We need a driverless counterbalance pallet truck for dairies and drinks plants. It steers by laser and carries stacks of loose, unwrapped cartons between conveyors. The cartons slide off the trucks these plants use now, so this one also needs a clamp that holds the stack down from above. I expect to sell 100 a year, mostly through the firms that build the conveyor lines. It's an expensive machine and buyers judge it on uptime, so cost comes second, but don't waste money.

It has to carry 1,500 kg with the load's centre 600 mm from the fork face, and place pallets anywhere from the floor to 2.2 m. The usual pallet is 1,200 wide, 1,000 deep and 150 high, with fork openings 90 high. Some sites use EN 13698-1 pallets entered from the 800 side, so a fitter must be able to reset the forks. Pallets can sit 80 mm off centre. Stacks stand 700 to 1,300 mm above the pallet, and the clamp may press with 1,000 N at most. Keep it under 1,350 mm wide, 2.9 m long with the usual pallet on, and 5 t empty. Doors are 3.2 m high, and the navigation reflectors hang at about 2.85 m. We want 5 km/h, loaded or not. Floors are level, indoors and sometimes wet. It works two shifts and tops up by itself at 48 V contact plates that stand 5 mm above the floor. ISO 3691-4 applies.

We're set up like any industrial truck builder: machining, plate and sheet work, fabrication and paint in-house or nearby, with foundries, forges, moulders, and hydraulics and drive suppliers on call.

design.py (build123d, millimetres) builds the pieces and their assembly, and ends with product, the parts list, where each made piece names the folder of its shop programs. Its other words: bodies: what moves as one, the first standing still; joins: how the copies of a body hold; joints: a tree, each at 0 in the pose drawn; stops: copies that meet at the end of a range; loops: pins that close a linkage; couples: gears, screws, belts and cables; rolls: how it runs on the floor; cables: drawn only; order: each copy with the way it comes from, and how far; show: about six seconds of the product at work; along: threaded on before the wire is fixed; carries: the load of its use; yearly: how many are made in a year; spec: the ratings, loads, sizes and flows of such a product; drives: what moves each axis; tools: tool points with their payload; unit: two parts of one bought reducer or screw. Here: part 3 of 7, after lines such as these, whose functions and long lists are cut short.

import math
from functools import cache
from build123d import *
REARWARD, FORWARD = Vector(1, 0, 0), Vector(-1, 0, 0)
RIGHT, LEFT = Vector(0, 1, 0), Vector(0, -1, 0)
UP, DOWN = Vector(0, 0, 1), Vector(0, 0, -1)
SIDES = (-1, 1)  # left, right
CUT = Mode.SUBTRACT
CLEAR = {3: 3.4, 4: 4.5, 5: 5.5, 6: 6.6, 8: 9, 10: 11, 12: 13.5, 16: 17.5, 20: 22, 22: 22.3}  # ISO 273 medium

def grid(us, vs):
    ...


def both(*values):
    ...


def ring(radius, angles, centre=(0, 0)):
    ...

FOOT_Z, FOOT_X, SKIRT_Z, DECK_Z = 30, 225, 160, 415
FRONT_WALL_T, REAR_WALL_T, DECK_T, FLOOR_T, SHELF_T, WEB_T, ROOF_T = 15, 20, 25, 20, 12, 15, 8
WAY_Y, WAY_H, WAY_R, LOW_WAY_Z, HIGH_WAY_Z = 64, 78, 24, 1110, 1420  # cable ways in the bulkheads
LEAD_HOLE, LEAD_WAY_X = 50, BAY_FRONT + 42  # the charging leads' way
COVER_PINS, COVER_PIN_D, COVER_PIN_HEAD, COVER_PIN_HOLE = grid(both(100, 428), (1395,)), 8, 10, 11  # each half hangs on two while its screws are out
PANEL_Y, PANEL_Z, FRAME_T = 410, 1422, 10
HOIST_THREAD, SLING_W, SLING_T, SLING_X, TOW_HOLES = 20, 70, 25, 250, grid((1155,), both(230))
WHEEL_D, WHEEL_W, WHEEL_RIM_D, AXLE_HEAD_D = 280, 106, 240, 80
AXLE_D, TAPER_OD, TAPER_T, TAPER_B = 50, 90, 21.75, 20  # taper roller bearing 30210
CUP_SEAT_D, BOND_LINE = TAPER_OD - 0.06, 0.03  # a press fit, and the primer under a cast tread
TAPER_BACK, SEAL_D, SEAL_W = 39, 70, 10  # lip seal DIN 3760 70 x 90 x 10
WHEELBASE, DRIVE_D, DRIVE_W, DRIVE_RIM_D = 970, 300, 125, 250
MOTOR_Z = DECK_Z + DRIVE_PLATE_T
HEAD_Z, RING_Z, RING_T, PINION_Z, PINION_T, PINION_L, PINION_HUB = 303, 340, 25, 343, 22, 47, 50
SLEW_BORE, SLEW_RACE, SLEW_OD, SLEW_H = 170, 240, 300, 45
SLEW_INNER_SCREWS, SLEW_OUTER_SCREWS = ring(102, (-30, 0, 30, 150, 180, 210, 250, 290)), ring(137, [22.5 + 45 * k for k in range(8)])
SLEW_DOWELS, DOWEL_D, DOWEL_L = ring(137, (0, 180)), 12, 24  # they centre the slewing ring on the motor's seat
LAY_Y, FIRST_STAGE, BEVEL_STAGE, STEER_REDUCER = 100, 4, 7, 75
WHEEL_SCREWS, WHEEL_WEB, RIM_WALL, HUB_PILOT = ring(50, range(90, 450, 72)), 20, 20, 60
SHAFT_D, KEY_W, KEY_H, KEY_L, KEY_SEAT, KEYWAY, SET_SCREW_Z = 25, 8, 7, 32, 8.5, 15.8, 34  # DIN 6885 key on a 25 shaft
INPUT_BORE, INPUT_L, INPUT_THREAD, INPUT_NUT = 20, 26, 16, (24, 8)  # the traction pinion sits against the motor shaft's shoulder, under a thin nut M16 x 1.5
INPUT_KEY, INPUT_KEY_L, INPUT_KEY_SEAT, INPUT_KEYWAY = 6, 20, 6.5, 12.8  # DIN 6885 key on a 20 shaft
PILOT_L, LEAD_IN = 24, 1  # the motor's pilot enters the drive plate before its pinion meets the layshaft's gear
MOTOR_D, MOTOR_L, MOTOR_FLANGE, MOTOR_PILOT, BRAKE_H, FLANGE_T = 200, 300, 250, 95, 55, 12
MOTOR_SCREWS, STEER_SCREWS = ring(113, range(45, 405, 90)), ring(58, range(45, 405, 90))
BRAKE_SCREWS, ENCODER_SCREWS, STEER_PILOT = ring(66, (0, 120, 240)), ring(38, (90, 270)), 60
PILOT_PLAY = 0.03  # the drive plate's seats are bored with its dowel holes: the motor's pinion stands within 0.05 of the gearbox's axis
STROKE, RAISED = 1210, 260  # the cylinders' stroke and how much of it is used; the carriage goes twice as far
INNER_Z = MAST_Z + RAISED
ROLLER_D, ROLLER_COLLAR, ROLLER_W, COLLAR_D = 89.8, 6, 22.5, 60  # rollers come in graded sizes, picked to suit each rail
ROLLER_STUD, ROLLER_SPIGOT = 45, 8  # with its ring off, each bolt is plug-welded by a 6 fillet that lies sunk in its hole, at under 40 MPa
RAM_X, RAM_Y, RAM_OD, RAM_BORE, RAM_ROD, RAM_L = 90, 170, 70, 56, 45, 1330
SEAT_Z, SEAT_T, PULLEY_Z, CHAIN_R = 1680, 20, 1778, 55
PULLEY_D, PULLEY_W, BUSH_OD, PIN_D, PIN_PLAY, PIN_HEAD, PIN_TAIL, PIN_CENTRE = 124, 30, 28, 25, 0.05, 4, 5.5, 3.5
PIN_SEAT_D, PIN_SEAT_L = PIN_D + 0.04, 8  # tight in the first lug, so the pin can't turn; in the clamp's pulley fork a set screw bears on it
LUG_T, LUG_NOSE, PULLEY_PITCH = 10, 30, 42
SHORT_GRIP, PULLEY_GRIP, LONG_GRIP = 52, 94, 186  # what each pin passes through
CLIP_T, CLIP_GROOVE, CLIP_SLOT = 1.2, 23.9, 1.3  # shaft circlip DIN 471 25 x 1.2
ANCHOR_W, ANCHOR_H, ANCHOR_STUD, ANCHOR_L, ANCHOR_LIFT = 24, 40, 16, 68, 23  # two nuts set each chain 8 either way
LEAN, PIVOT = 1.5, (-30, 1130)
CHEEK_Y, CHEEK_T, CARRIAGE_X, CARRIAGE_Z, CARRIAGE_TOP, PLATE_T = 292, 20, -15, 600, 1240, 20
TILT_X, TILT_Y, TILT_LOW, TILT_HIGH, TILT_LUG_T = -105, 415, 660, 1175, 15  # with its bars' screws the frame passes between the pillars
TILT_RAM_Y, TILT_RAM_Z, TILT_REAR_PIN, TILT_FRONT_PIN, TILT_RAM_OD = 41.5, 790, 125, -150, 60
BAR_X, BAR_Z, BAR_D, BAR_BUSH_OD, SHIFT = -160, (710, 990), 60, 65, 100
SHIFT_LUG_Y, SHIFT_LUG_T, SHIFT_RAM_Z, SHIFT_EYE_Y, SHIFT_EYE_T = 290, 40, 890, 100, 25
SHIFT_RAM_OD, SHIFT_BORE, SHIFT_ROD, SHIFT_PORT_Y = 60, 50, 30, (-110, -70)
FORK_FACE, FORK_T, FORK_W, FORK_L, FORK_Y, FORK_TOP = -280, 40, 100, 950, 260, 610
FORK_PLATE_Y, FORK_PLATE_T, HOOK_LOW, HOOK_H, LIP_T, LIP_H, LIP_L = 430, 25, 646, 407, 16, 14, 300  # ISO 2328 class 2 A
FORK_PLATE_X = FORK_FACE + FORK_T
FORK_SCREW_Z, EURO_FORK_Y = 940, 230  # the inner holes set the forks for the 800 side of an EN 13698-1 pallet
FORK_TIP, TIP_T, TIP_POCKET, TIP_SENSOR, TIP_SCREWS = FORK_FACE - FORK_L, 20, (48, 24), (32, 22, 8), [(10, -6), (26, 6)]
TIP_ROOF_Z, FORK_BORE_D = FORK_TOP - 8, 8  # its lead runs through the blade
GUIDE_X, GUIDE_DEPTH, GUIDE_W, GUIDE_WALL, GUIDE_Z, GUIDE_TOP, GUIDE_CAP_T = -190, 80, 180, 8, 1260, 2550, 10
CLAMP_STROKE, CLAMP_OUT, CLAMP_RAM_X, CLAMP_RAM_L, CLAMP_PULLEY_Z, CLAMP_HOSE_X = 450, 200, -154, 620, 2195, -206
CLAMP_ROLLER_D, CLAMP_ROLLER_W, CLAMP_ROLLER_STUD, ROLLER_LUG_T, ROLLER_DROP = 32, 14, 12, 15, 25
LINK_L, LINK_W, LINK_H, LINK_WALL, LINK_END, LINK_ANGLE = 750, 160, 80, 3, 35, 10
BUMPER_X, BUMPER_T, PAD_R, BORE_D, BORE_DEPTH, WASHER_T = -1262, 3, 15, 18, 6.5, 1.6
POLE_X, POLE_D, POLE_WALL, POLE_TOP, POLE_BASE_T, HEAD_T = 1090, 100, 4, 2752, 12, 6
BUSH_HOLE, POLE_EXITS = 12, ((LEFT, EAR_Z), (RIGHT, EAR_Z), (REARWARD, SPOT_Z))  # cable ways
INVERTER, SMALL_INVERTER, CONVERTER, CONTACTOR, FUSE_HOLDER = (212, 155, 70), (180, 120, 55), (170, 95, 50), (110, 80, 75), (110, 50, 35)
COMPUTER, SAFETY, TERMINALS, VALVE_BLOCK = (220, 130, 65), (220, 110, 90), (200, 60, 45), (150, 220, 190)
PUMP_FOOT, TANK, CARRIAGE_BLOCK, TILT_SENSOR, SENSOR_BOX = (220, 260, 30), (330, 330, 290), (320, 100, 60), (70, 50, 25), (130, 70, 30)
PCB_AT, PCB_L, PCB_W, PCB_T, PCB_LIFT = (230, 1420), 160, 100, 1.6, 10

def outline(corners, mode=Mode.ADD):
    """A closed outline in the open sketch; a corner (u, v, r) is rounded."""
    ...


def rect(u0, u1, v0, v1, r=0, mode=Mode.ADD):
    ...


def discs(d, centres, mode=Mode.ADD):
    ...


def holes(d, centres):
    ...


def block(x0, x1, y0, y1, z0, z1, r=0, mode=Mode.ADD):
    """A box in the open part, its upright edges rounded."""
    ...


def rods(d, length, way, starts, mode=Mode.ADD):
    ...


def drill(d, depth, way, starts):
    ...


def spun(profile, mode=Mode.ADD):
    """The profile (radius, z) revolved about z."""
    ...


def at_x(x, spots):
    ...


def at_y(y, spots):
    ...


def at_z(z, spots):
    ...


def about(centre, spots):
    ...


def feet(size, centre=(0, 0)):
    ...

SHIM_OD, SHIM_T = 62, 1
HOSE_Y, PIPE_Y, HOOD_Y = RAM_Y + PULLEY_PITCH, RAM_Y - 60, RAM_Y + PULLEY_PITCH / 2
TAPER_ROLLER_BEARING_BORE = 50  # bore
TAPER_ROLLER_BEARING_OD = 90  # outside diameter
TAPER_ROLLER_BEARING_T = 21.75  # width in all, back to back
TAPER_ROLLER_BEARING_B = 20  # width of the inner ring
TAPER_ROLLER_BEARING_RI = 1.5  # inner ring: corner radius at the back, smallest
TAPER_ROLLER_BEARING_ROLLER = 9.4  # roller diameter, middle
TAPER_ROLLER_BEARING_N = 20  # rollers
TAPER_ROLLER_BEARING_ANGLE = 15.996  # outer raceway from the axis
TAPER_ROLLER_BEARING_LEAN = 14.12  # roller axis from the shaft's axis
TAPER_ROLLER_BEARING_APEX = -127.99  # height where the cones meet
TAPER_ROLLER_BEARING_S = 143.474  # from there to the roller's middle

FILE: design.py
def make_taper_roller_bearing_inner_ring():
    half = math.radians(TAPER_ROLLER_BEARING_ANGLE - TAPER_ROLLER_BEARING_LEAN)  # the roller's own taper
    slope = math.tan(math.radians(TAPER_ROLLER_BEARING_LEAN) - half)
    long = 0.68 * TAPER_ROLLER_BEARING_B
    low, high = TAPER_ROLLER_BEARING_T - 0.87 * TAPER_ROLLER_BEARING_B, TAPER_ROLLER_BEARING_T - 0.19 * TAPER_ROLLER_BEARING_B  # the raceway lies between two ribs
    r_low, r_high = (low - TAPER_ROLLER_BEARING_APEX) * slope + 0.05, (high - TAPER_ROLLER_BEARING_APEX) * slope + 0.05
    cage = (TAPER_ROLLER_BEARING_BORE + TAPER_ROLLER_BEARING_OD) / 4 + 0.2 * TAPER_ROLLER_BEARING_ROLLER
    flare = 0.41 * TAPER_ROLLER_BEARING_B * math.tan(math.radians(TAPER_ROLLER_BEARING_LEAN))
    with BuildPart() as ring:
        with Locations((0, 0, (low + high) / 2)):
            Cone(cage - flare, cage + flare, 0.82 * TAPER_ROLLER_BEARING_B)
            Cone(cage - flare - 0.12 * TAPER_ROLLER_BEARING_ROLLER, cage + flare - 0.12 * TAPER_ROLLER_BEARING_ROLLER, 0.82 * TAPER_ROLLER_BEARING_B, mode=Mode.SUBTRACT)
        with Locations(*[Rot(0, 0, 360 * k / TAPER_ROLLER_BEARING_N) * Pos(0, 0, TAPER_ROLLER_BEARING_APEX) * Rot(0, TAPER_ROLLER_BEARING_LEAN, 0) * Pos(0, 0, TAPER_ROLLER_BEARING_S) for k in range(TAPER_ROLLER_BEARING_N)]):
            Cone((TAPER_ROLLER_BEARING_S - long / 2) * math.tan(half), (TAPER_ROLLER_BEARING_S + long / 2) * math.tan(half), long)
        with BuildSketch(Plane.XZ):
            Polygon((TAPER_ROLLER_BEARING_BORE / 2, TAPER_ROLLER_BEARING_T - TAPER_ROLLER_BEARING_B), (r_low + 0.12 * TAPER_ROLLER_BEARING_ROLLER, TAPER_ROLLER_BEARING_T - TAPER_ROLLER_BEARING_B), (r_low + 0.12 * TAPER_ROLLER_BEARING_ROLLER, low), (r_low, low), (r_high, high),
                    (r_high + 0.35 * TAPER_ROLLER_BEARING_ROLLER, high), (r_high + 0.35 * TAPER_ROLLER_BEARING_ROLLER, TAPER_ROLLER_BEARING_T), (TAPER_ROLLER_BEARING_BORE / 2, TAPER_ROLLER_BEARING_T), align=None)
        revolve(axis=Axis.Z)
        fillet(ring.edges().filter_by(GeomType.CIRCLE).group_by(Axis.Z)[-1].sort_by(SortBy.RADIUS)[0], TAPER_ROLLER_BEARING_RI)
    return ring.part


PARALLEL_KEY_B = 8  # width
PARALLEL_KEY_H = 7  # height
PARALLEL_KEY_L = 32  # length over the round ends
PARALLEL_KEY_CHAMFER = 0.3  # chamfer of the long edges


def make_parallel_key_key():
    with BuildPart() as key:
        with BuildSketch():
            SlotOverall(PARALLEL_KEY_L, PARALLEL_KEY_B)
        extrude(amount=PARALLEL_KEY_H)
        chamfer(key.faces().sort_by(Axis.Z)[0].edges() + key.faces().sort_by(Axis.Z)[-1].edges(), PARALLEL_KEY_CHAMFER)
    return key.part


EMERGENCY_STOP_D = 22  # threaded body in the hole
EMERGENCY_STOP_COLLAR = 29.5  # collar diameter
EMERGENCY_STOP_COLLAR_H = 11  # collar height
EMERGENCY_STOP_HEAD = 40  # mushroom head diameter
EMERGENCY_STOP_HEAD_H = 19  # head height
EMERGENCY_STOP_RISE = 39  # head's top above the panel, without a key
EMERGENCY_STOP_TRAVEL = 5  # travel to the latch
EMERGENCY_STOP_KEY_D = 0  # lock barrel in the head, 0 for twist release
EMERGENCY_STOP_PANEL = 2  # panel thickness that it is drawn for
EMERGENCY_STOP_MAX_PANEL = 5  # thickest panel
EMERGENCY_STOP_NUT = 29  # fixing ring diameter
EMERGENCY_STOP_NUT_H = 6  # fixing ring height
EMERGENCY_STOP_DEEP = 47  # depth behind the panel's front, without solder tabs
EMERGENCY_STOP_BLOCK_W = 10  # width of one contact block
EMERGENCY_STOP_BLOCK_L = 38  # length of the contact blocks
EMERGENCY_STOP_BLOCKS = 2  # contact blocks side by side
EMERGENCY_STOP_SCREW = 5.5  # head of a terminal screw, turned from behind (0: solder tabs)
EMERGENCY_STOP_TERM_W = 0  # solder tab's width (0: screw terminals)
EMERGENCY_STOP_TERM_T = 0  # solder tab's thickness
EMERGENCY_STOP_TERM_L = 0  # solder tab's length


def make_emergency_stop_body():
    with BuildPart() as body:
        Cylinder(EMERGENCY_STOP_COLLAR / 2, EMERGENCY_STOP_COLLAR_H, align=(Align.CENTER, Align.CENTER, Align.MIN))
        fillet(body.edges().group_by(Axis.Z)[-1], 1.2)
        Cylinder(EMERGENCY_STOP_D / 2, EMERGENCY_STOP_MAX_PANEL + EMERGENCY_STOP_NUT_H + 2, rotation=(180, 0, 0), align=(Align.CENTER, Align.CENTER, Align.MIN))
        with Locations((0, 0, EMERGENCY_STOP_COLLAR_H)):
            Cylinder(0.41 * EMERGENCY_STOP_D + 0.15, 2 * EMERGENCY_STOP_TRAVEL + 2, mode=Mode.SUBTRACT)  # the head's stem slides here
    return body.part


def make_emergency_stop_head():
    with BuildPart() as head:
        with Locations((0, 0, EMERGENCY_STOP_RISE - EMERGENCY_STOP_HEAD_H / 2)):
            Cylinder(EMERGENCY_STOP_HEAD / 2, EMERGENCY_STOP_HEAD_H)
        fillet(head.edges().group_by(Axis.Z)[-1], 0.5 * EMERGENCY_STOP_HEAD_H)
        fillet(head.edges().group_by(Axis.Z)[0], 1.5)
        with Locations((0, 0, EMERGENCY_STOP_COLLAR_H - 0.8)):
            Cylinder(0.41 * EMERGENCY_STOP_D, EMERGENCY_STOP_RISE - EMERGENCY_STOP_COLLAR_H - 2, align=(Align.CENTER, Align.CENTER, Align.MIN))
        if EMERGENCY_STOP_KEY_D:
            with Locations((0, 0, EMERGENCY_STOP_RISE - 1)):
                Cylinder(EMERGENCY_STOP_KEY_D / 2, 5, align=(Align.CENTER, Align.CENTER, Align.MIN))
            with Locations((0, 0, EMERGENCY_STOP_RISE + 4)):
                Box(2, 0.55 * EMERGENCY_STOP_KEY_D, 6, mode=Mode.SUBTRACT)  # keyway
        else:
            with BuildSketch(Plane.XY.offset(EMERGENCY_STOP_RISE)):  # arrows that show the way to turn
                for a in (0, 120, 240):
                    SlotArc(CenterArc((0, 0), 0.19 * EMERGENCY_STOP_HEAD, a, 60), 0.035 * EMERGENCY_STOP_HEAD)
                    with Locations(Location((0.19 * EMERGENCY_STOP_HEAD * math.cos(math.radians(a)), 0.19 * EMERGENCY_STOP_HEAD * math.sin(math.radians(a)), 0), (0, 0, a + 30))):
                        RegularPolygon(0.07 * EMERGENCY_STOP_HEAD, 3)
            extrude(amount=-0.7, mode=Mode.SUBTRACT)
    return head.part


def make_emergency_stop_nut():
    with BuildPart() as nut:
        with Locations((0, 0, -EMERGENCY_STOP_PANEL - EMERGENCY_STOP_NUT_H / 2)):
            Cylinder(EMERGENCY_STOP_NUT / 2, EMERGENCY_STOP_NUT_H)
            with PolarLocations(EMERGENCY_STOP_NUT / 2, 12):
                Cylinder(0.05 * EMERGENCY_STOP_NUT, EMERGENCY_STOP_NUT_H, mode=Mode.SUBTRACT)
            Cylinder(EMERGENCY_STOP_D / 2, EMERGENCY_STOP_NUT_H, mode=Mode.SUBTRACT)
    return nut.part


def make_emergency_stop_contacts():
    top = -EMERGENCY_STOP_MAX_PANEL - EMERGENCY_STOP_NUT_H - 2
    with BuildPart() as contacts:
        with Locations((0, 0, top - 3)):
            Box(EMERGENCY_STOP_COLLAR, EMERGENCY_STOP_COLLAR, 6)  # coupling on the body's end
        fillet(contacts.edges().filter_by(Axis.Z), 2)
        with Locations((0, 0, (top - 6 - EMERGENCY_STOP_DEEP) / 2)):
            with GridLocations(EMERGENCY_STOP_BLOCK_W, 0, EMERGENCY_STOP_BLOCKS, 1):
                Box(EMERGENCY_STOP_BLOCK_W - 0.3, EMERGENCY_STOP_BLOCK_L, EMERGENCY_STOP_DEEP + top - 6)
        if EMERGENCY_STOP_SCREW:
            with GridLocations(EMERGENCY_STOP_BLOCK_W, EMERGENCY_STOP_BLOCK_L, EMERGENCY_STOP_BLOCKS, 2):
                with Locations((0, 0, 8 - EMERGENCY_STOP_DEEP)):
                    Box(4.5, 12, 4.5, mode=Mode.SUBTRACT)  # the wire goes in at the block's end
            with GridLocations(EMERGENCY_STOP_BLOCK_W, EMERGENCY_STOP_BLOCK_L - 10, EMERGENCY_STOP_BLOCKS, 2):
                with Locations((0, 0, -EMERGENCY_STOP_DEEP)):
                    Cylinder(EMERGENCY_STOP_SCREW / 2 + 0.5, 6, mode=Mode.SUBTRACT)
                with Locations((0, 0, 2.2 - EMERGENCY_STOP_DEEP)):
                    Cylinder(EMERGENCY_STOP_SCREW / 2, 2.4)  # terminal screw, sunk
                with Locations((0, 0, 1 - EMERGENCY_STOP_DEEP)):
                    Box(EMERGENCY_STOP_SCREW, 1, 1.6, mode=Mode.SUBTRACT)
        else:
            with Locations((0, 0, -EMERGENCY_STOP_DEEP - EMERGENCY_STOP_TERM_L / 2)):
                with GridLocations(EMERGENCY_STOP_BLOCK_W, EMERGENCY_STOP_BLOCK_L - 1.6 * EMERGENCY_STOP_TERM_W, EMERGENCY_STOP_BLOCKS, 2):
                    Box(EMERGENCY_STOP_TERM_W, EMERGENCY_STOP_TERM_T, EMERGENCY_STOP_TERM_L)
    return contacts.part


EMERGENCY_STOP_STATION_A = 68  # box, square
EMERGENCY_STOP_STATION_H = 53  # box height, without the button
EMERGENCY_STOP_STATION_BASE_H = 27  # height of the grey base
EMERGENCY_STOP_STATION_WALL = 2.5  # wall thickness
EMERGENCY_STOP_STATION_FIX_X = 40  # fixing holes apart, across
EMERGENCY_STOP_STATION_FIX_Y = 54  # fixing holes apart, top to bottom
EMERGENCY_STOP_STATION_FIX = 4.5  # fixing hole
EMERGENCY_STOP_STATION_ENTRY = 20.4  # cable entry hole, top and bottom
EMERGENCY_STOP_STATION_COLLAR = 29.5  # collar diameter
EMERGENCY_STOP_STATION_COLLAR_H = 11  # collar height
EMERGENCY_STOP_STATION_HEAD = 40  # mushroom head diameter
EMERGENCY_STOP_STATION_HEAD_H = 19  # head height
EMERGENCY_STOP_STATION_RISE = 39  # head's top above the lid
EMERGENCY_STOP_STATION_TRAVEL = 5  # travel to the latch
EMERGENCY_STOP_STATION_GUARD = 0  # guard ring height, 0 for none

def make_emergency_stop_station_base():
    with BuildPart() as base:
        with BuildSketch():
            RectangleRounded(EMERGENCY_STOP_STATION_A, EMERGENCY_STOP_STATION_A, 5)
        extrude(amount=EMERGENCY_STOP_STATION_BASE_H)
        with BuildSketch(Plane.XY.offset(EMERGENCY_STOP_STATION_WALL)):
            RectangleRounded(EMERGENCY_STOP_STATION_A - 2 * EMERGENCY_STOP_STATION_WALL, EMERGENCY_STOP_STATION_A - 2 * EMERGENCY_STOP_STATION_WALL, 5 - EMERGENCY_STOP_STATION_WALL / 2)
        extrude(amount=EMERGENCY_STOP_STATION_BASE_H, mode=Mode.SUBTRACT)
        with GridLocations(EMERGENCY_STOP_STATION_FIX_X, EMERGENCY_STOP_STATION_FIX_Y, 2, 2):
            Cylinder(EMERGENCY_STOP_STATION_FIX / 2, 4 * EMERGENCY_STOP_STATION_WALL, mode=Mode.SUBTRACT)
        with Locations(Location((0, 0, EMERGENCY_STOP_STATION_BASE_H / 2), (90, 0, 0))):
            Cylinder(EMERGENCY_STOP_STATION_ENTRY / 2, 2 * EMERGENCY_STOP_STATION_A, mode=Mode.SUBTRACT)
    return base.part


def make_emergency_stop_station_lid():
    with BuildPart() as lid:
        with BuildSketch(Plane.XY.offset(EMERGENCY_STOP_STATION_BASE_H)):
            RectangleRounded(EMERGENCY_STOP_STATION_A, EMERGENCY_STOP_STATION_A, 5)
        extrude(amount=EMERGENCY_STOP_STATION_H - EMERGENCY_STOP_STATION_BASE_H)
        fillet(lid.edges().group_by(Axis.Z)[-1], 2)
        with BuildSketch(Plane.XY.offset(EMERGENCY_STOP_STATION_BASE_H)):
            RectangleRounded(EMERGENCY_STOP_STATION_A - 2 * EMERGENCY_STOP_STATION_WALL, EMERGENCY_STOP_STATION_A - 2 * EMERGENCY_STOP_STATION_WALL, 5 - EMERGENCY_STOP_STATION_WALL / 2)
        extrude(amount=EMERGENCY_STOP_STATION_H - EMERGENCY_STOP_STATION_BASE_H - EMERGENCY_STOP_STATION_WALL, mode=Mode.SUBTRACT)
        if EMERGENCY_STOP_STATION_GUARD:  # ring with two gaps for the fingers that turn the head
            with Locations((0, 0, EMERGENCY_STOP_STATION_H - 0.5)):
                Cylinder(EMERGENCY_STOP_STATION_HEAD / 2 + 12, EMERGENCY_STOP_STATION_GUARD + 0.5, align=(Align.CENTER, Align.CENTER, Align.MIN))
            with Locations((0, 0, EMERGENCY_STOP_STATION_H)):
                Cylinder(EMERGENCY_STOP_STATION_HEAD / 2 + 9, EMERGENCY_STOP_STATION_GUARD, align=(Align.CENTER, Align.CENTER, Align.MIN), mode=Mode.SUBTRACT)
            with Locations((0, 0, EMERGENCY_STOP_STATION_H + 0.65 * EMERGENCY_STOP_STATION_GUARD)):
                Box(2 * EMERGENCY_STOP_STATION_A, 0.8 * EMERGENCY_STOP_STATION_HEAD, EMERGENCY_STOP_STATION_GUARD, mode=Mode.SUBTRACT)
        with Locations((0, 0, EMERGENCY_STOP_STATION_H)):
            Cylinder(11.1, 4 * EMERGENCY_STOP_STATION_WALL, mode=Mode.SUBTRACT)
            with GridLocations(EMERGENCY_STOP_STATION_A - 13, EMERGENCY_STOP_STATION_A - 13, 2, 2):  # sunk lid screws
                Cylinder(3, 3, mode=Mode.SUBTRACT)
    return lid.part


def make_emergency_stop_station_collar():
    with BuildPart() as collar:
        with Locations((0, 0, EMERGENCY_STOP_STATION_H)):
            Cylinder(EMERGENCY_STOP_STATION_COLLAR / 2, EMERGENCY_STOP_STATION_COLLAR_H, align=(Align.CENTER, Align.CENTER, Align.MIN))
        fillet(collar.edges().group_by(Axis.Z)[-1], 1.2)
        with Locations((0, 0, EMERGENCY_STOP_STATION_H - 10)):
            Cylinder(11, 10, align=(Align.CENTER, Align.CENTER, Align.MIN))
        with Locations((0, 0, EMERGENCY_STOP_STATION_H - 9)):  # fixing ring under the lid
            Cylinder(14.5, 9 - EMERGENCY_STOP_STATION_WALL, align=(Align.CENTER, Align.CENTER, Align.MIN))
        with Locations((0, 0, EMERGENCY_STOP_STATION_H + EMERGENCY_STOP_STATION_COLLAR_H)):
            Cylinder(9.15, 2 * EMERGENCY_STOP_STATION_TRAVEL + 2, mode=Mode.SUBTRACT)
    return collar.part


def make_emergency_stop_station_head():
    top = EMERGENCY_STOP_STATION_H + EMERGENCY_STOP_STATION_RISE
    with BuildPart() as head:
        with Locations((0, 0, top - EMERGENCY_STOP_STATION_HEAD_H / 2)):
            Cylinder(EMERGENCY_STOP_STATION_HEAD / 2, EMERGENCY_STOP_STATION_HEAD_H)
        fillet(head.edges().group_by(Axis.Z)[-1], 0.5 * EMERGENCY_STOP_STATION_HEAD_H)
        fillet(head.edges().group_by(Axis.Z)[0], 1.5)
        with Locations((0, 0, EMERGENCY_STOP_STATION_H + EMERGENCY_STOP_STATION_COLLAR_H - 0.8)):
            Cylinder(9, EMERGENCY_STOP_STATION_RISE - EMERGENCY_STOP_STATION_COLLAR_H - 2, align=(Align.CENTER, Align.CENTER, Align.MIN))
        with BuildSketch(Plane.XY.offset(top)):  # arrows that show the way to turn
            for a in (0, 120, 240):
                SlotArc(CenterArc((0, 0), 0.19 * EMERGENCY_STOP_STATION_HEAD, a, 60), 0.035 * EMERGENCY_STOP_STATION_HEAD)
                with Locations(Location((0.19 * EMERGENCY_STOP_STATION_HEAD * math.cos(math.radians(a)), 0.19 * EMERGENCY_STOP_STATION_HEAD * math.sin(math.radians(a)), 0), (0, 0, a + 30))):
                    RegularPolygon(0.07 * EMERGENCY_STOP_STATION_HEAD, 3)
        extrude(amount=-0.7, mode=Mode.SUBTRACT)
    return head.part


# ---- Bought: fasteners
CAP_HEAD = {3: 5.5, 4: 7, 5: 8.5, 6: 10, 8: 13, 10: 16, 12: 18, 16: 24, 20: 30}
BUTTON_HEAD = {4: (7.6, 2.2), 5: (9.5, 2.75), 6: (10.5, 3.3), 8: (14, 4.4)}
HEX_HEAD = {8: 5.3, 16: 10}
NUT = {8: (13, 6.8), 16: (24, 14.8), 20: (30, 18)}


def hexagon(across, z0, z1, mode=Mode.ADD):
    add(Solid.extrude(Face(Wire.make_polygon(at_z(z0, ring(across / math.sqrt(3), range(0, 360, 60))))), UP * (z1 - z0)), mode=mode)


@cache
def make_screw(standard, d, length):
    r = d / 2
    head = {"ISO4762": lambda: [(r, 0), (CAP_HEAD[d] / 2, 0), (CAP_HEAD[d] / 2, 0.9 * d), (CAP_HEAD[d] / 2 - 0.1 * d, d), (0, d)],
            "ISO7380": lambda: [(r, 0), (BUTTON_HEAD[d][0] / 2, 0), (BUTTON_HEAD[d][0] / 2 - 0.1 * d, 0.45 * BUTTON_HEAD[d][1]), (0.42 * d, BUTTON_HEAD[d][1]), (0, BUTTON_HEAD[d][1])],
            "ISO10642": lambda: [(r, -0.62 * d), (1.12 * d, 0), (0, 0)]}.get(standard, lambda: [(r, 0), (0, 0)])()
    with BuildPart() as screw:
        spun([(0, -length), (r - 0.5, -length), (r, 0.5 - length), *head])
        if standard == "ISO4017":
            hexagon(NUT[d][0], 0, HEX_HEAD[d])
        elif standard != "ROD":
            hexagon((0.8 if standard == "ISO4762" else 0.55) * d, head[-1][1] - 0.4 * d, head[-1][1], CUT)
    return screw.part


@cache
def make_nut(d):
    with BuildPart() as nut:
        hexagon(NUT[d][0], 0, NUT[d][1])
        drill(d, NUT[d][1], UP, [(0, 0, 0)])
    return nut.part


@cache
def make_roller_nut():
    with BuildPart() as nut:
        hexagon(18, 0, 6)
        drill(CLAMP_ROLLER_STUD, 6, UP, [(0, 0, 0)])
    return nut.part


@cache
def make_cover_pin():
    neck, head, catch = COVER_PIN_D / 2, COVER_PIN_HEAD / 2, FRAME_T + 1
    with BuildPart() as stud:
        spun([(0, 0), (neck, 0), (neck, catch), (head, catch), (head, catch + 2), (head - 2, catch + 5), (0, catch + 5)])
    return stud.part


def sleeve(inside, outside, z0, z1):
    with BuildPart() as tube:
        spun([(inside / 2, z0), (outside / 2, z0), (outside / 2, z1), (inside / 2, z1)])
    return tube.part


@cache
def make_panel_nut():
    return sleeve(22, 29, 0, 6)


@cache
def make_pad_washer():
    return sleeve(8.4, 16, 0, WASHER_T)


@cache
def make_bearing_shim():
    return sleeve(AXLE_D + 0.05, SHIM_OD, 0, SHIM_T)


@cache
def make_dowel():
    r = DOWEL_D / 2
    with BuildPart() as dowel:
        spun([(0, 0), (r - 0.8, 0), (r, 0.8), (r, DOWEL_L - 0.8), (r - 0.8, DOWEL_L), (0, DOWEL_L)])
    return dowel.part


SQUEEZE = 0.4  # rubber bushes and liners are this much larger than their holes


@cache
def make_way_liner():
    with BuildPart() as liner:
        for grow, z0, z1, mode in ((SQUEEZE / 2, -FRONT_WALL_T, 0, Mode.ADD), (5, 0, 3, Mode.ADD), (-4, -FRONT_WALL_T, 3, CUT)):
            block(-WAY_Y - grow, WAY_Y + grow, -WAY_H / 2 - grow, WAY_H / 2 + grow, z0, z1, WAY_R + grow, mode)
    return liner.part


@cache
def make_lead_grommet():
    r = LEAD_HOLE / 2
    with BuildPart() as grommet:
        spun([(r - 4, -FLOOR_T), (r + SQUEEZE / 2, -FLOOR_T), (r + SQUEEZE / 2, 0), (r + 5, 0), (r + 5, 3), (r - 4, 3)])
    return grommet.part


@cache
def make_sling_plug():
    r = (CLEAR[HOIST_THREAD] + SQUEEZE) / 2
    with BuildPart() as plug:
        spun([(0, 0), (r - 3, 0), (r - 3, 1 - ROOF_T), (r - 0.5, 1 - ROOF_T), (r, 2 - ROOF_T), (r, 0), (14, 0), (13, 1.5), (0, 1.5)])
    return plug.part


@cache
def make_cable_bush():
    return sleeve(6.5, BUSH_HOLE + SQUEEZE, -HEAD_T, 0)


@cache
def make_station_bush():
    return sleeve(6.5, EMERGENCY_STOP_STATION_ENTRY + SQUEEZE, -6, 2)


@cache
def make_link_plug():
    wall = LINK_WALL - 0.04  # its ribs grip the tube
    with BuildPart() as plug:
        block(wall - LINK_W / 2, LINK_W / 2 - wall, wall - LINK_H / 2, LINK_H / 2 - wall, -14, 0, LINK_WALL)
        block(6 - LINK_W / 2, LINK_W / 2 - 6, 6 - LINK_H / 2, LINK_H / 2 - 6, -14, -3, 2, CUT)
    return plug.part


@cache
def make_circlip():
    inner, lug_h, band, gap = CLIP_GROOVE / 2, 4.4, 3, 4.2
    with BuildPart() as clip:
        with BuildSketch():
            discs(2 * inner + 1.6 * band, [(0, 0.2 * band)])
            rect(-gap / 2 - 4, gap / 2 + 4, -inner - lug_h, -0.6 * inner)
            Circle(inner + lug_h, mode=Mode.INTERSECT)
            Circle(inner, mode=CUT)
            rect(-gap / 2, gap / 2, -2 * inner, 0, mode=CUT)
            holes(2, grid(both(gap / 2 + 2), (-13.7,)))
        extrude(amount=CLIP_T)
    return clip.part


@cache
def make_standoff():
    with BuildPart() as post:
        hexagon(5.5, 0, PCB_LIFT)
        rods(3, 6, DOWN, [(0, 0, 0)])
        drill(3, 7, DOWN, [(0, 0, PCB_LIFT)])
    return post.part


@cache
def make_chain_anchor():
    with BuildPart() as anchor:
        block(-ANCHOR_W / 2, ANCHOR_W / 2, -ANCHOR_W / 2, ANCHOR_W / 2, 0, ANCHOR_H, 3)
        for y in both(5):
            block(-ANCHOR_W, ANCHOR_W, y - 2.5, y + 2.5, ANCHOR_H - 20, ANCHOR_H, mode=CUT)
        rods(ANCHOR_STUD, ANCHOR_L, DOWN, [(0, 0, 0)])
    return anchor.part


# ---- Bought: bearings and tyres
@cache
def make_wheel_seal():
    with BuildPart() as seal:
        spun([(SEAL_D / 2, 2), (SEAL_D / 2 + 3, 2), (SEAL_D / 2 + 3, SEAL_W - 2), (TAPER_OD / 2 - 2, SEAL_W - 2), (TAPER_OD / 2 - 2, 0), (TAPER_OD / 2, 0), (TAPER_OD / 2, SEAL_W), (SEAL_D / 2, SEAL_W)])
    return seal.part


def tyre(outside, inside, width, edge):
    side = [(inside / 2 + BOND_LINE, width / 2), (outside / 2 - edge, width / 2), (outside / 2, width / 2 - edge)]
    with BuildPart() as band:
        spun([*side, *[(r, -z) for r, z in reversed(side)]])
    return band.part


@cache
def make_load_tyre():
    return tyre(WHEEL_D, WHEEL_RIM_D, WHEEL_W, 2)


@cache
def make_drive_tyre():
    return tyre(DRIVE_D, DRIVE_RIM_D, DRIVE_W, 5)


@cache
def make_mast_roller():
    r, top, spigot = ROLLER_D / 2, ROLLER_COLLAR + ROLLER_W, ROLLER_STUD / 2 - 0.05
    with BuildPart() as roller:
        spun([(0, -ROLLER_SPIGOT), (spigot, -ROLLER_SPIGOT), (spigot, 0), (COLLAR_D / 2, 0), (COLLAR_D / 2, ROLLER_COLLAR), (r - 1, ROLLER_COLLAR), (r, ROLLER_COLLAR + 1), (r, top - 1.5), (r - 1.5, top), (0, top)])
        hexagon(14, top - 10, top, CUT)
    return roller.part


FOLLOWER_RACE, FOLLOWER_WASHER, FOLLOWER_SHANK, FOLLOWER_THREAD = 17, 0.6, 25, 13  # cam follower KR32


@cache
def make_clamp_roller_stud():
    r, race, head = CLAMP_ROLLER_STUD / 2, FOLLOWER_RACE / 2, FOLLOWER_WASHER + CLAMP_ROLLER_W + 0.05
    with BuildPart() as stud:
        spun([(0, -FOLLOWER_SHANK), (r - 0.5, -FOLLOWER_SHANK), (r, 0.5 - FOLLOWER_SHANK), (r, 0), (11.5, 0), (11.5, FOLLOWER_WASHER - 0.05), (race, FOLLOWER_WASHER - 0.05), (race, head), (11.5, head), (11.5, head + 1), (0, head + 1)])
        hexagon(6, head - 4, head + 1, CUT)
    return stud.part


@cache
def make_clamp_roller():
    return sleeve(FOLLOWER_RACE + 0.06, CLAMP_ROLLER_D - 0.04, FOLLOWER_WASHER, FOLLOWER_WASHER + CLAMP_ROLLER_W)


BUSH_GRIP = 0.08  # wrapped bushes are this much over their H7 seats


@cache
def make_pulley_bush():
    return sleeve(PIN_D, BUSH_OD + BUSH_GRIP, -PULLEY_W / 2, PULLEY_W / 2)


@cache
def make_tilt_bush():
    return sleeve(PIN_D, BUSH_OD + BUSH_GRIP, -CHEEK_T / 2, CHEEK_T / 2)


@cache
def make_shift_bush():
    return sleeve(BAR_D + 0.08, BAR_BUSH_OD + BUSH_GRIP, -SHIFT_LUG_T / 2, SHIFT_LUG_T / 2)


# ---- Bought: drive unit, about the steering axis
DRIVE_Z, SLEW_Z = DRIVE_D / 2, RING_Z + RING_T
INPUT_R, CROWN_R, CROWN_Y, GEAR_Z = LAY_Y / (FIRST_STAGE + 1), 84, LAY_Y + 13, HEAD_Z + 12
INPUT_Z = GEAR_Z + 2
SHAFT_END = INPUT_Z - INPUT_NUT[1] - 2


@cache
def make_gearbox_housing():
    with BuildPart() as case:
        rods(372, RING_Z - HEAD_Z, UP, [(0, 0, HEAD_Z)])  # it covers the ring gear's teeth from below
        rods(SLEW_BORE - PILOT_PLAY, RING_T + 6, UP, [(0, 0, RING_Z)])  # pilot for the ring gear and the slewing ring
        block(-48, 48, 70, 146, DRIVE_Z, HEAD_Z, 12)
        rods(192, 80, RIGHT, [(0, 70, DRIVE_Z)])
        rods(110, 30, LEFT, [(0, 70, DRIVE_Z)])
        rods(13, 6, RIGHT, at_y(150, ring(82, range(0, 360, 45), (0, DRIVE_Z))))
        spun([(0, SHAFT_END - 1), (INPUT_R + 2, SHAFT_END - 1), (INPUT_R + 2, SLEW_Z), (INPUT_R + 6, SLEW_Z + 6), (0, SLEW_Z + 6)], CUT)  # the pinion's pocket, with its lead-in
        drill(2 * (LAY_Y - INPUT_R) + 3, 22, UP, [(0, LAY_Y, GEAR_Z)])
        drill(24.1, GEAR_Z - 200, UP, [(0, LAY_Y, 200)])
        drill(30, 45, UP, [(0, LAY_Y, 200)])
        drill(60.1, 102, RIGHT, [(0, 40, DRIVE_Z)])
        drill(2 * CROWN_R + 4, 20.2, RIGHT, [(0, CROWN_Y - 0.1, DRIVE_Z)])
        drill(10, 27, DOWN, at_z(RING_Z, SLEW_INNER_SCREWS))
    return case.part


MOTOR_KEY_L, MOTOR_KEY_Z, INPUT_KEY_Z = 18, MOTOR_L + 11, INPUT_Z + INPUT_L / 2 + 1


def keyed_hub(outside, bore, key, keyway, z0, z1):
    """A light press on the traction motor's shaft; the key carries the torque."""
    r, rim, edge = bore / 2 - 0.01, outside / 2, LEAD_IN / 2
    with BuildPart() as hub:
        spun([(r, z0 + edge), (r + edge, z0), (rim - LEAD_IN, z0), (rim, z0 + LEAD_IN), (rim, z1 - LEAD_IN), (rim - LEAD_IN, z1), (r + edge, z1), (r, z1 - edge)])
        block(0, keyway, -key / 2 - 0.03, key / 2 + 0.03, z0, z1, mode=CUT)
    return hub.part


def round_ended_key(length, width, height):
    with BuildPart() as key:
        with BuildSketch():
            SlotOverall(length, width)
        extrude(amount=height)
    return key.part


@cache
def make_motor_key():
    return round_ended_key(MOTOR_KEY_L, KEY_W, KEY_H)


@cache
def make_pinion_key():
    return round_ended_key(INPUT_KEY_L, INPUT_KEY, INPUT_KEY)


@cache
def make_pinion_nut():
    across, height = INPUT_NUT
    with BuildPart() as nut:
        hexagon(across, 0, height)
        drill(INPUT_THREAD, height, UP, [(0, 0, 0)])
    return nut.part


@cache
def make_gearbox_input():
    return keyed_hub(2 * INPUT_R, INPUT_BORE, INPUT_KEY, INPUT_KEYWAY, INPUT_Z, INPUT_Z + INPUT_L)


@cache
def make_gearbox_layshaft():
    with BuildPart() as shaft:
        spun([(0, 204), (10, 204), (12.8, 240), (12, 240), (12, GEAR_Z + 0.1), (LAY_Y - INPUT_R - 0.2, GEAR_Z + 0.1), (LAY_Y - INPUT_R - 0.2, GEAR_Z + 21.9), (0, GEAR_Z + 21.9)])
    return shaft.part


@cache
def make_gearbox_output():
    with BuildPart() as hub:
        spun([(0, 6), (29.98, 6), (29.98, WHEEL_WEB), (66, WHEEL_WEB), (66, 39), (30, 39), (30, CROWN_Y), (CROWN_R, CROWN_Y), (CROWN_R, CROWN_Y + 20), (30, CROWN_Y + 20), (30, 141), (0, 141)])
        drill(12, 19, UP, at_z(WHEEL_WEB, WHEEL_SCREWS))
    return hub.part


@cache
def make_slewing_inner_ring():
    r = SLEW_RACE / 2
    with BuildPart() as inner:
        spun([(SLEW_BORE / 2, 0), (r, 0), (r, 17), (r + 8, 25), (r, 33), (r, SLEW_H), (SLEW_BORE / 2, SLEW_H)])
        drill(CLEAR[10], SLEW_H, UP, at_z(0, SLEW_INNER_SCREWS))
        drill(18, 11, DOWN, at_z(SLEW_H, SLEW_INNER_SCREWS))
    return inner.part


@cache
def make_slewing_outer_ring():
    r, top = SLEW_RACE / 2 + 0.05, DECK_Z - SLEW_Z
    with BuildPart() as outer:
        spun([(r, top - SLEW_H), (SLEW_OD / 2, top - SLEW_H), (SLEW_OD / 2, top), (r, top), (r, 33), (r + 8, 25), (r, 17)])
        drill(10, 22, DOWN, at_z(top, SLEW_OUTER_SCREWS))
        drill(DOWEL_D + 0.03, DOWEL_L / 2 + 2, DOWN, at_z(top, SLEW_DOWELS))
    return outer.part


@cache
def make_traction_stator():
    r = MOTOR_D / 2
    with BuildPart() as stator:
        spun([(0, -PILOT_L), (MOTOR_PILOT / 2 - LEAD_IN, -PILOT_L), (MOTOR_PILOT / 2, LEAD_IN - PILOT_L), (MOTOR_PILOT / 2, 0), (MOTOR_FLANGE / 2, 0), (MOTOR_FLANGE / 2, FLANGE_T), (r - 4, FLANGE_T), (r - 4, 45), (r, 45), (r, MOTOR_L - 45), (r - 4, MOTOR_L - 45), (r - 4, MOTOR_L - 8), (r - 12, MOTOR_L), (0, MOTOR_L)])
        block(r - 20, r + 45, -55, 55, 150, 250, 6)
        drill(SHAFT_D + 0.06, MOTOR_L + PILOT_L, UP, [(0, 0, -PILOT_L)])
        drill(121, 200.2, UP, [(0, 0, 49.9)])
        drill(CLEAR[10], FLANGE_T, UP, at_z(0, MOTOR_SCREWS))
        drill(6, 16, DOWN, at_z(MOTOR_L, BRAKE_SCREWS))
    return stator.part


@cache
def make_traction_rotor():
    r, land, stud, top = SHAFT_D / 2, INPUT_BORE / 2, INPUT_THREAD / 2, MOTOR_L + BRAKE_H
    low, step, shoulder = (z - MOTOR_Z for z in (SHAFT_END, INPUT_Z + 2, INPUT_Z + INPUT_L))
    with BuildPart() as rotor:
        spun([(0, low), (stud - LEAD_IN, low), (stud, low + LEAD_IN), (stud, step), (land - LEAD_IN, step), (land, step + LEAD_IN), (land, shoulder), (r, shoulder),
              (r, 50), (60, 50), (60, 250), (r, 250), (r, top - 25), (6, top - 25), (6, top + 28), (0, top + 28)])
        for floor, z, length, width in ((KEY_SEAT, MOTOR_KEY_Z, MOTOR_KEY_L, KEY_W), (INPUT_KEY_SEAT, INPUT_KEY_Z - MOTOR_Z, INPUT_KEY_L, INPUT_KEY)):
            with BuildSketch(Plane.YZ.offset(floor)):
                with Locations((0, z)):
                    SlotOverall(length, width, rotation=90)
            extrude(amount=width, mode=CUT)
    return rotor.part


BRAKE_R, RELEASE_Z, RELEASE_PIN, RELEASE_REACH = 74, 38, 10, 165


@cache
def make_brake_body():
    with BuildPart() as brake:
        spun([(58, 0), (BRAKE_R, 0), (BRAKE_R, BRAKE_H), (20, BRAKE_H), (20, 22), (58, 22)])
        for s in SIDES:
            drill(RELEASE_PIN, 4, FORWARD * s, [(s * BRAKE_R, 0, RELEASE_Z)])
        drill(CLEAR[6], BRAKE_H, UP, at_z(0, BRAKE_SCREWS))
        drill(4, 12, DOWN, at_z(BRAKE_H, ENCODER_SCREWS))
    return brake.part


@cache
def make_brake_release():
    """A stirrup and handle that lift the brake by hand for towing, and latch there."""
    inside, outside = BRAKE_R + 2, BRAKE_R + 6
    with BuildPart() as lever:
        spun([(inside, RELEASE_Z - 10), (outside, RELEASE_Z - 10), (outside, RELEASE_Z + 10), (inside, RELEASE_Z + 10)])
        block(-outside, outside, -outside, -12, 0, BRAKE_H, mode=CUT)
        for s in SIDES:
            rods(RELEASE_PIN, 8, REARWARD * s, [(s * (BRAKE_R - 4), 0, RELEASE_Z)])
        rods(12, RELEASE_REACH - outside, RIGHT, [(0, outside - 2, RELEASE_Z)])
        rods(22, 40, LEFT, [(0, RELEASE_REACH, RELEASE_Z)])
    return lever.part


@cache
def make_brake_disc():
    return keyed_hub(112, SHAFT_D, KEY_W, KEYWAY, 0.3, 21.7)


@cache
def make_motor_encoder():
    with BuildPart() as encoder:
        spun([(6.05, 0), (44, 0), (44, 4), (29, 4), (29, 36), (0, 36), (0, 30), (6.05, 30)])
        drill(CLEAR[4], 4, UP, at_z(0, ENCODER_SCREWS))
    return encoder.part


def flanged_case(profile):
    """A steering gearmotor or encoder on its flange; the profile is that of the case above the flange."""
    nose = PINION_Z + PINION_L + 2 - MOTOR_Z  # its bearing reaches down to the pinion
    with BuildPart() as case:
        spun([(0, nose), (STEER_PILOT / 2, nose), (STEER_PILOT / 2, 0), (68, 0), (68, FLANGE_T), *profile])
        drill(SHAFT_D + 0.06, 50 - nose, UP, [(0, 0, nose)])
        drill(40, 10.2, UP, [(0, 0, 19.9)])
        drill(CLEAR[8], FLANGE_T, UP, at_z(0, STEER_SCREWS))
    return case.part


@cache
def make_steering_motor():
    return flanged_case([(46, FLANGE_T), (46, 120), (49, 120), (49, 300), (42, 310), (0, 310)])


@cache
def make_steering_encoder():
    return flanged_case([(36, FLANGE_T), (36, 56), (29, 56), (29, 110), (0, 110)])


KEY_Z = PINION_Z + PINION_L / 2 + 2


@cache
def make_steering_shaft():
    r, low = SHAFT_D / 2, PINION_Z + 1 - MOTOR_Z
    with BuildPart() as shaft:
        spun([(0, low), (r, low), (r, 20), (19, 20), (19, 30), (r, 30), (r, 49), (0, 49)])
        with BuildSketch(Plane.YZ.offset(KEY_SEAT)):
            with Locations((0, KEY_Z - MOTOR_Z)):
                SlotOverall(KEY_L, KEY_W, rotation=90)
        extrude(amount=KEY_H, mode=CUT)
    return shaft.part


# ---- Bought: cylinders, each along z from its base
PISTON_L, RAM_BASE = 30, 30
TILT_BASE, TILT_PISTON, TILT_STROKE = 67, 88, 36  # the pistons bottom at both ends of the tilt
SHIFT_BASE, SHIFT_RAM_L, CLAMP_PISTON = 90, 380, RAM_BASE + CLAMP_OUT
LEANING = Pos(PIVOT[0], 0, PIVOT[1]) * Rot(0, LEAN, 0) * Pos(-PIVOT[0], 0, -PIVOT[1])


def leaned(x, y, z):
    return (LEANING * Pos(x, y, z)).position


TILT_REACH = leaned(TILT_FRONT_PIN, 0, TILT_RAM_Z) - Vector(TILT_REAR_PIN, 0, TILT_RAM_Z)
LIFT_PORT, TILT_PORTS, SHIFT_PORT_R = (RAM_Y - PIPE_Y, 34), (45, 85), SHIFT_RAM_OD / 2 + 4  # both tilt ports lie behind the carriage plate


def barrel(outside, bore, rod, start, length, base, stroke):
    rods(outside, length - start, UP, [(0, 0, start)])
    drill(bore, stroke + PISTON_L, UP, [(0, 0, base)])
    drill(rod + 0.1, length - base, UP, [(0, 0, base)])


def plunger(bore, rod, length):
    spun([(0, 0), (bore / 2 - 0.05, 0), (bore / 2 - 0.05, PISTON_L), (rod / 2, PISTON_L), (rod / 2, length), (0, length)])


def cross_eye(z):
    rods(50, 62, RIGHT, [(0, -31, z)])
    drill(PIN_D, 62, RIGHT, [(0, -31, z)])


@cache
def make_lift_barrel():
    with BuildPart() as tube:
        rods(24, LIFT_PORT[0] + 12, RIGHT, [(0, 0, 50)])
        rods(18, 16, UP, [(0, *LIFT_PORT)])
        barrel(RAM_OD, RAM_BORE, RAM_ROD, 0, RAM_L, RAM_BASE, STROKE)
        drill(12, 26, UP, [(0, 0, 0)])
    return tube.part


LIFT_ROD_L = SEAT_Z - INNER_Z - RAM_BASE


@cache
def make_lift_rod():
    with BuildPart() as rod:
        plunger(RAM_BORE, RAM_ROD, LIFT_ROD_L)
        drill(12, 26, DOWN, [(0, 0, LIFT_ROD_L)])
    return rod.part


@cache
def make_tilt_barrel():
    with BuildPart() as tube:
        rods(18, TILT_RAM_OD / 2 + 8, REARWARD, [(0, 0, z) for z in TILT_PORTS])
        barrel(TILT_RAM_OD, 50, 30, 20, 185, TILT_BASE, TILT_STROKE)
        cross_eye(0)
    return tube.part


@cache
def make_tilt_rod():
    with BuildPart() as rod:
        plunger(50, 30, TILT_REACH.length - TILT_PISTON - 15)
        cross_eye(TILT_REACH.length - TILT_PISTON)
    return rod.part


@cache
def make_shift_barrel():
    with BuildPart() as tube:
        rods(18, SHIFT_PORT_R, REARWARD, [(0, 0, TILT_Y + y) for y in SHIFT_PORT_Y])
        barrel(SHIFT_RAM_OD, SHIFT_BORE, SHIFT_ROD, 0, SHIFT_RAM_L, SHIFT_BASE, 2 * SHIFT)
        drill(12, 26, UP, [(0, 0, 0)])
    return tube.part


SHIFT_ROD_L = TILT_Y + SHIFT_EYE_Y - SHIFT_EYE_T / 2 - SHIFT_BASE - SHIFT


@cache
def make_shift_rod():
    with BuildPart() as rod:
        plunger(SHIFT_BORE, SHIFT_ROD, SHIFT_ROD_L)
        drill(12, 26, DOWN, [(0, 0, SHIFT_ROD_L)])
    return rod.part


@cache
def make_clamp_barrel():
    with BuildPart() as tube:
        rods(22, 28, FORWARD, [(0, 0, 40)])  # the port, with the hose-burst valve in it
        barrel(40, 32, 20, 0, CLAMP_RAM_L, RAM_BASE, CLAMP_STROKE)
        drill(12, 26, UP, [(0, 0, 0)])
    return tube.part


@cache
def make_clamp_rod():
    eye, half = CLAMP_PULLEY_Z - GUIDE_Z - CLAMP_PISTON, SHORT_GRIP / 2
    with BuildPart() as rod:
        plunger(32, 20, eye - 80)
        block(-half, half, -22, 22, eye - 85, eye + 22)
        block(LUG_T - half, half - LUG_T, -22, 22, eye - 68, eye + 22, mode=CUT)
        drill(PIN_SEAT_D + 0.06, SHORT_GRIP, REARWARD, [(-half, 0, eye)])
        drill(6, 22, UP, [(LUG_T / 2 - half, 0, eye)])
    return rod.part


FORK_BORE = [Vector(FORK_TIP + TIP_POCKET[0] - 1, 0, TIP_ROOF_Z - FORK_BORE_D / 2 - 0.5), Vector(FORK_PLATE_X, 0, FORK_TOP - FORK_T / 2)]
TIP_HOLES = at_z(TIP_ROOF_Z, about((FORK_TIP, 0), TIP_SCREWS))


@cache
def make_fork():
    low, back, tip, top = FORK_TOP - FORK_T, FORK_PLATE_X, FORK_TIP, HOOK_LOW + HOOK_H
    lip, hook = back + LIP_T + 0.5, back + 30
    with BuildPart() as fork:
        with BuildSketch(Plane.XZ):
            outline([(tip, FORK_TOP), (FORK_FACE, FORK_TOP, 8), (FORK_FACE, top + 35, 12), (hook, top + 35, 8), (hook, top - LIP_H + 1), (lip, top - LIP_H + 1), (lip, top), (back, top),
                     (back, HOOK_LOW - 1), (lip, HOOK_LOW - 1), (lip, HOOK_LOW + LIP_H - 1), (hook, HOOK_LOW + LIP_H - 1), (hook, HOOK_LOW - 28, 8), (back, HOOK_LOW - 28), (back, low, 40), (tip + 500, low), (tip, FORK_TOP - TIP_T)])
        extrude(amount=FORK_W / 2, both=True)
        drill(CLEAR[16], FORK_T, REARWARD, [(FORK_FACE, 0, FORK_SCREW_Z)])
        drill(30, 18, REARWARD, [(FORK_FACE, 0, FORK_SCREW_Z)])
        block(tip - 5, tip + TIP_POCKET[0], -TIP_POCKET[1] / 2, TIP_POCKET[1] / 2, low, TIP_ROOF_Z, 4, CUT)
        drill(FORK_BORE_D, (FORK_BORE[1] - FORK_BORE[0]).length, FORK_BORE[1] - FORK_BORE[0], FORK_BORE[:1])
        drill(3, 6, UP, TIP_HOLES)
    return fork.part


@cache
def make_fork_tip_sensor():
    length, width, height = TIP_SENSOR
    with BuildPart() as sensor:
        block(2, 2 + length, -width / 2, width / 2, -height, 0, 2)
        drill(CLEAR[3], height, DOWN, at_z(0, TIP_SCREWS))
    return sensor.part


# ---- Bought: electrics and hydraulics, each standing on z = 0
FOOT_T = 8


def footed(size, screw=6):
    length, width, height = size
    block(-length / 2, length / 2, -width / 2, width / 2, 0, FOOT_T, 4)
    block(19 - length / 2, length / 2 - 19, -width / 2, width / 2, FOOT_T, height, 6)
    drill(CLEAR[screw], FOOT_T, UP, at_z(0, feet(size)))


POSTS = (-60, -30, 0, 30, 60)  # B+, B-, U, V, W
POST_H = 12


def inverter(size):
    with BuildPart() as unit:
        footed(size)
        rods(16, POST_H, UP, at_z(size[2], grid(POSTS, (-30,))))
        block(-30, 30, 20, 44, size[2], size[2] + POST_H, 3)
    return unit.part


@cache
def make_traction_inverter():
    return inverter(INVERTER)


@cache
def make_pump_inverter():
    return inverter(INVERTER)


@cache
def make_steering_inverter():
    return inverter(SMALL_INVERTER)


def posted(size, posts=both(22)):
    with BuildPart() as unit:
        footed(size)
        rods(16, POST_H, UP, at_z(size[2], grid(posts, (0,))))
    return unit.part


@cache
def make_main_contactor():
    return posted(CONTACTOR)

@cache
def make_main_fuse():
    return posted(FUSE_HOLDER)


@cache
def make_branch_fuses():
    return posted(FUSE_HOLDER, (-22, 0, 22))


def socket_rows(count, rows=1):
    return [(20 * k - 10 * (count - 1), 30 * row - 15 * (rows - 1)) for row in range(rows) for k in range(count)]


SOCKETS = {"Converter": socket_rows(4), "Vehicle computer": socket_rows(9, 2), "Safety controller": [*socket_rows(7, 3), *grid(both(80), (0,))], "Terminal strip": socket_rows(8),
           **dict.fromkeys(("Safety relay", "Brake relay"), socket_rows(3)), "Sensor box": socket_rows(4, 2)}


def plugged(size, sockets):
    """A control module with keyed sockets on its face."""
    with BuildPart() as unit:
        footed(size)
        for x, y in sockets:
            block(x - 8, x + 8, y - 8, y + 8, size[2], size[2] + POST_H, 2)
    return unit.part


@cache
def make_converter():
    return plugged(CONVERTER, SOCKETS["Converter"])


@cache
def make_vehicle_computer():
    return plugged(COMPUTER, SOCKETS["Vehicle computer"])


@cache
def make_safety_controller():
    return plugged(SAFETY, SOCKETS["Safety controller"])


@cache
def make_terminal_strip():
    return plugged(TERMINALS, SOCKETS["Terminal strip"])


@cache
def make_safety_relay():
    return plugged(CONTACTOR, SOCKETS["Safety relay"])


@cache
def make_sensor_box():
    return plugged(SENSOR_BOX, SOCKETS["Sensor box"])


@cache
def make_tilt_sensor():
    return plugged(TILT_SENSOR, socket_rows(1))


# The carriage valves' G3/8 fittings stand 36 or more apart, on four open faces
FITTING_D, FITTING_L, PORT_H = 22, 16, 35
MAST_HOSE_PORT, SHIFT_HOSE_PORT, TILT_HOSE_PORT, TILT_PORT_SPREAD = 18, -18, -27, 20  # above the block's middle, on its ends and its back
CLAMP_PORT, VALVE_SOCKETS = -95, {"bus": -125, "sensor box": -65, "inclinometer": 65, "coils": 95, "shift stroke": 125}  # along its top


@cache
def make_carriage_valves():
    length, width, height = CARRIAGE_BLOCK
    with BuildPart() as valves:
        footed(CARRIAGE_BLOCK)
        rods(28, 50, UP, at_z(height, grid(both(20, 60, 100), (23,))))  # coils
        rods(FITTING_D, FITTING_L, UP, at_z(height, grid(both(TILT_RAM_Y - TILT_PORT_SPREAD, TILT_RAM_Y + TILT_PORT_SPREAD), (TILT_HOSE_PORT,))))
        for s in SIDES:
            rods(FITTING_D, FITTING_L, REARWARD * s, at_x(s * (length / 2 - 19), grid((MAST_HOSE_PORT, SHIFT_HOSE_PORT), (PORT_H,))))
        rods(FITTING_D, FITTING_L, RIGHT, [(CLAMP_PORT, width / 2, PORT_H)])
        rods(15, FITTING_L, RIGHT, at_y(width / 2, grid(VALVE_SOCKETS.values(), (PORT_H,))))
    return valves.part


COILS, COIL_TOP, VALVE_PLUG_H = grid(both(28), (-75, 0, 75)), VALVE_BLOCK[2] + 100, 36
GAUGE_PORT, GAUGE_THREAD, GAUGE_L = (VALVE_BLOCK[0] / 2 - 19, -50, 140), 14, 65  # ISO 6149 M14 x 1.5, in the lift cylinders' line


@cache
def make_valve_block():
    with BuildPart() as valves:
        footed(VALVE_BLOCK, 8)
        rods(44, 100, UP, at_z(VALVE_BLOCK[2], COILS))
        rods(26, 30, LEFT, at_y(-VALVE_BLOCK[1] / 2, grid(both(28), (50, 100, 150))))
        drill(3, 8, DOWN, at_z(COIL_TOP, COILS))
        drill(GAUGE_THREAD, 15, FORWARD, [GAUGE_PORT])
    return valves.part


@cache
def make_pressure_sensor():
    with BuildPart() as sensor:
        rods(GAUGE_THREAD, 11, DOWN, [(0, 0, 0)])
        hexagon(27, 0, 10)
        spun([(0, 10), (12, 10), (12, GAUGE_L - 12), (6, GAUGE_L - 12), (6, GAUGE_L), (0, GAUGE_L)])
    return sensor.part
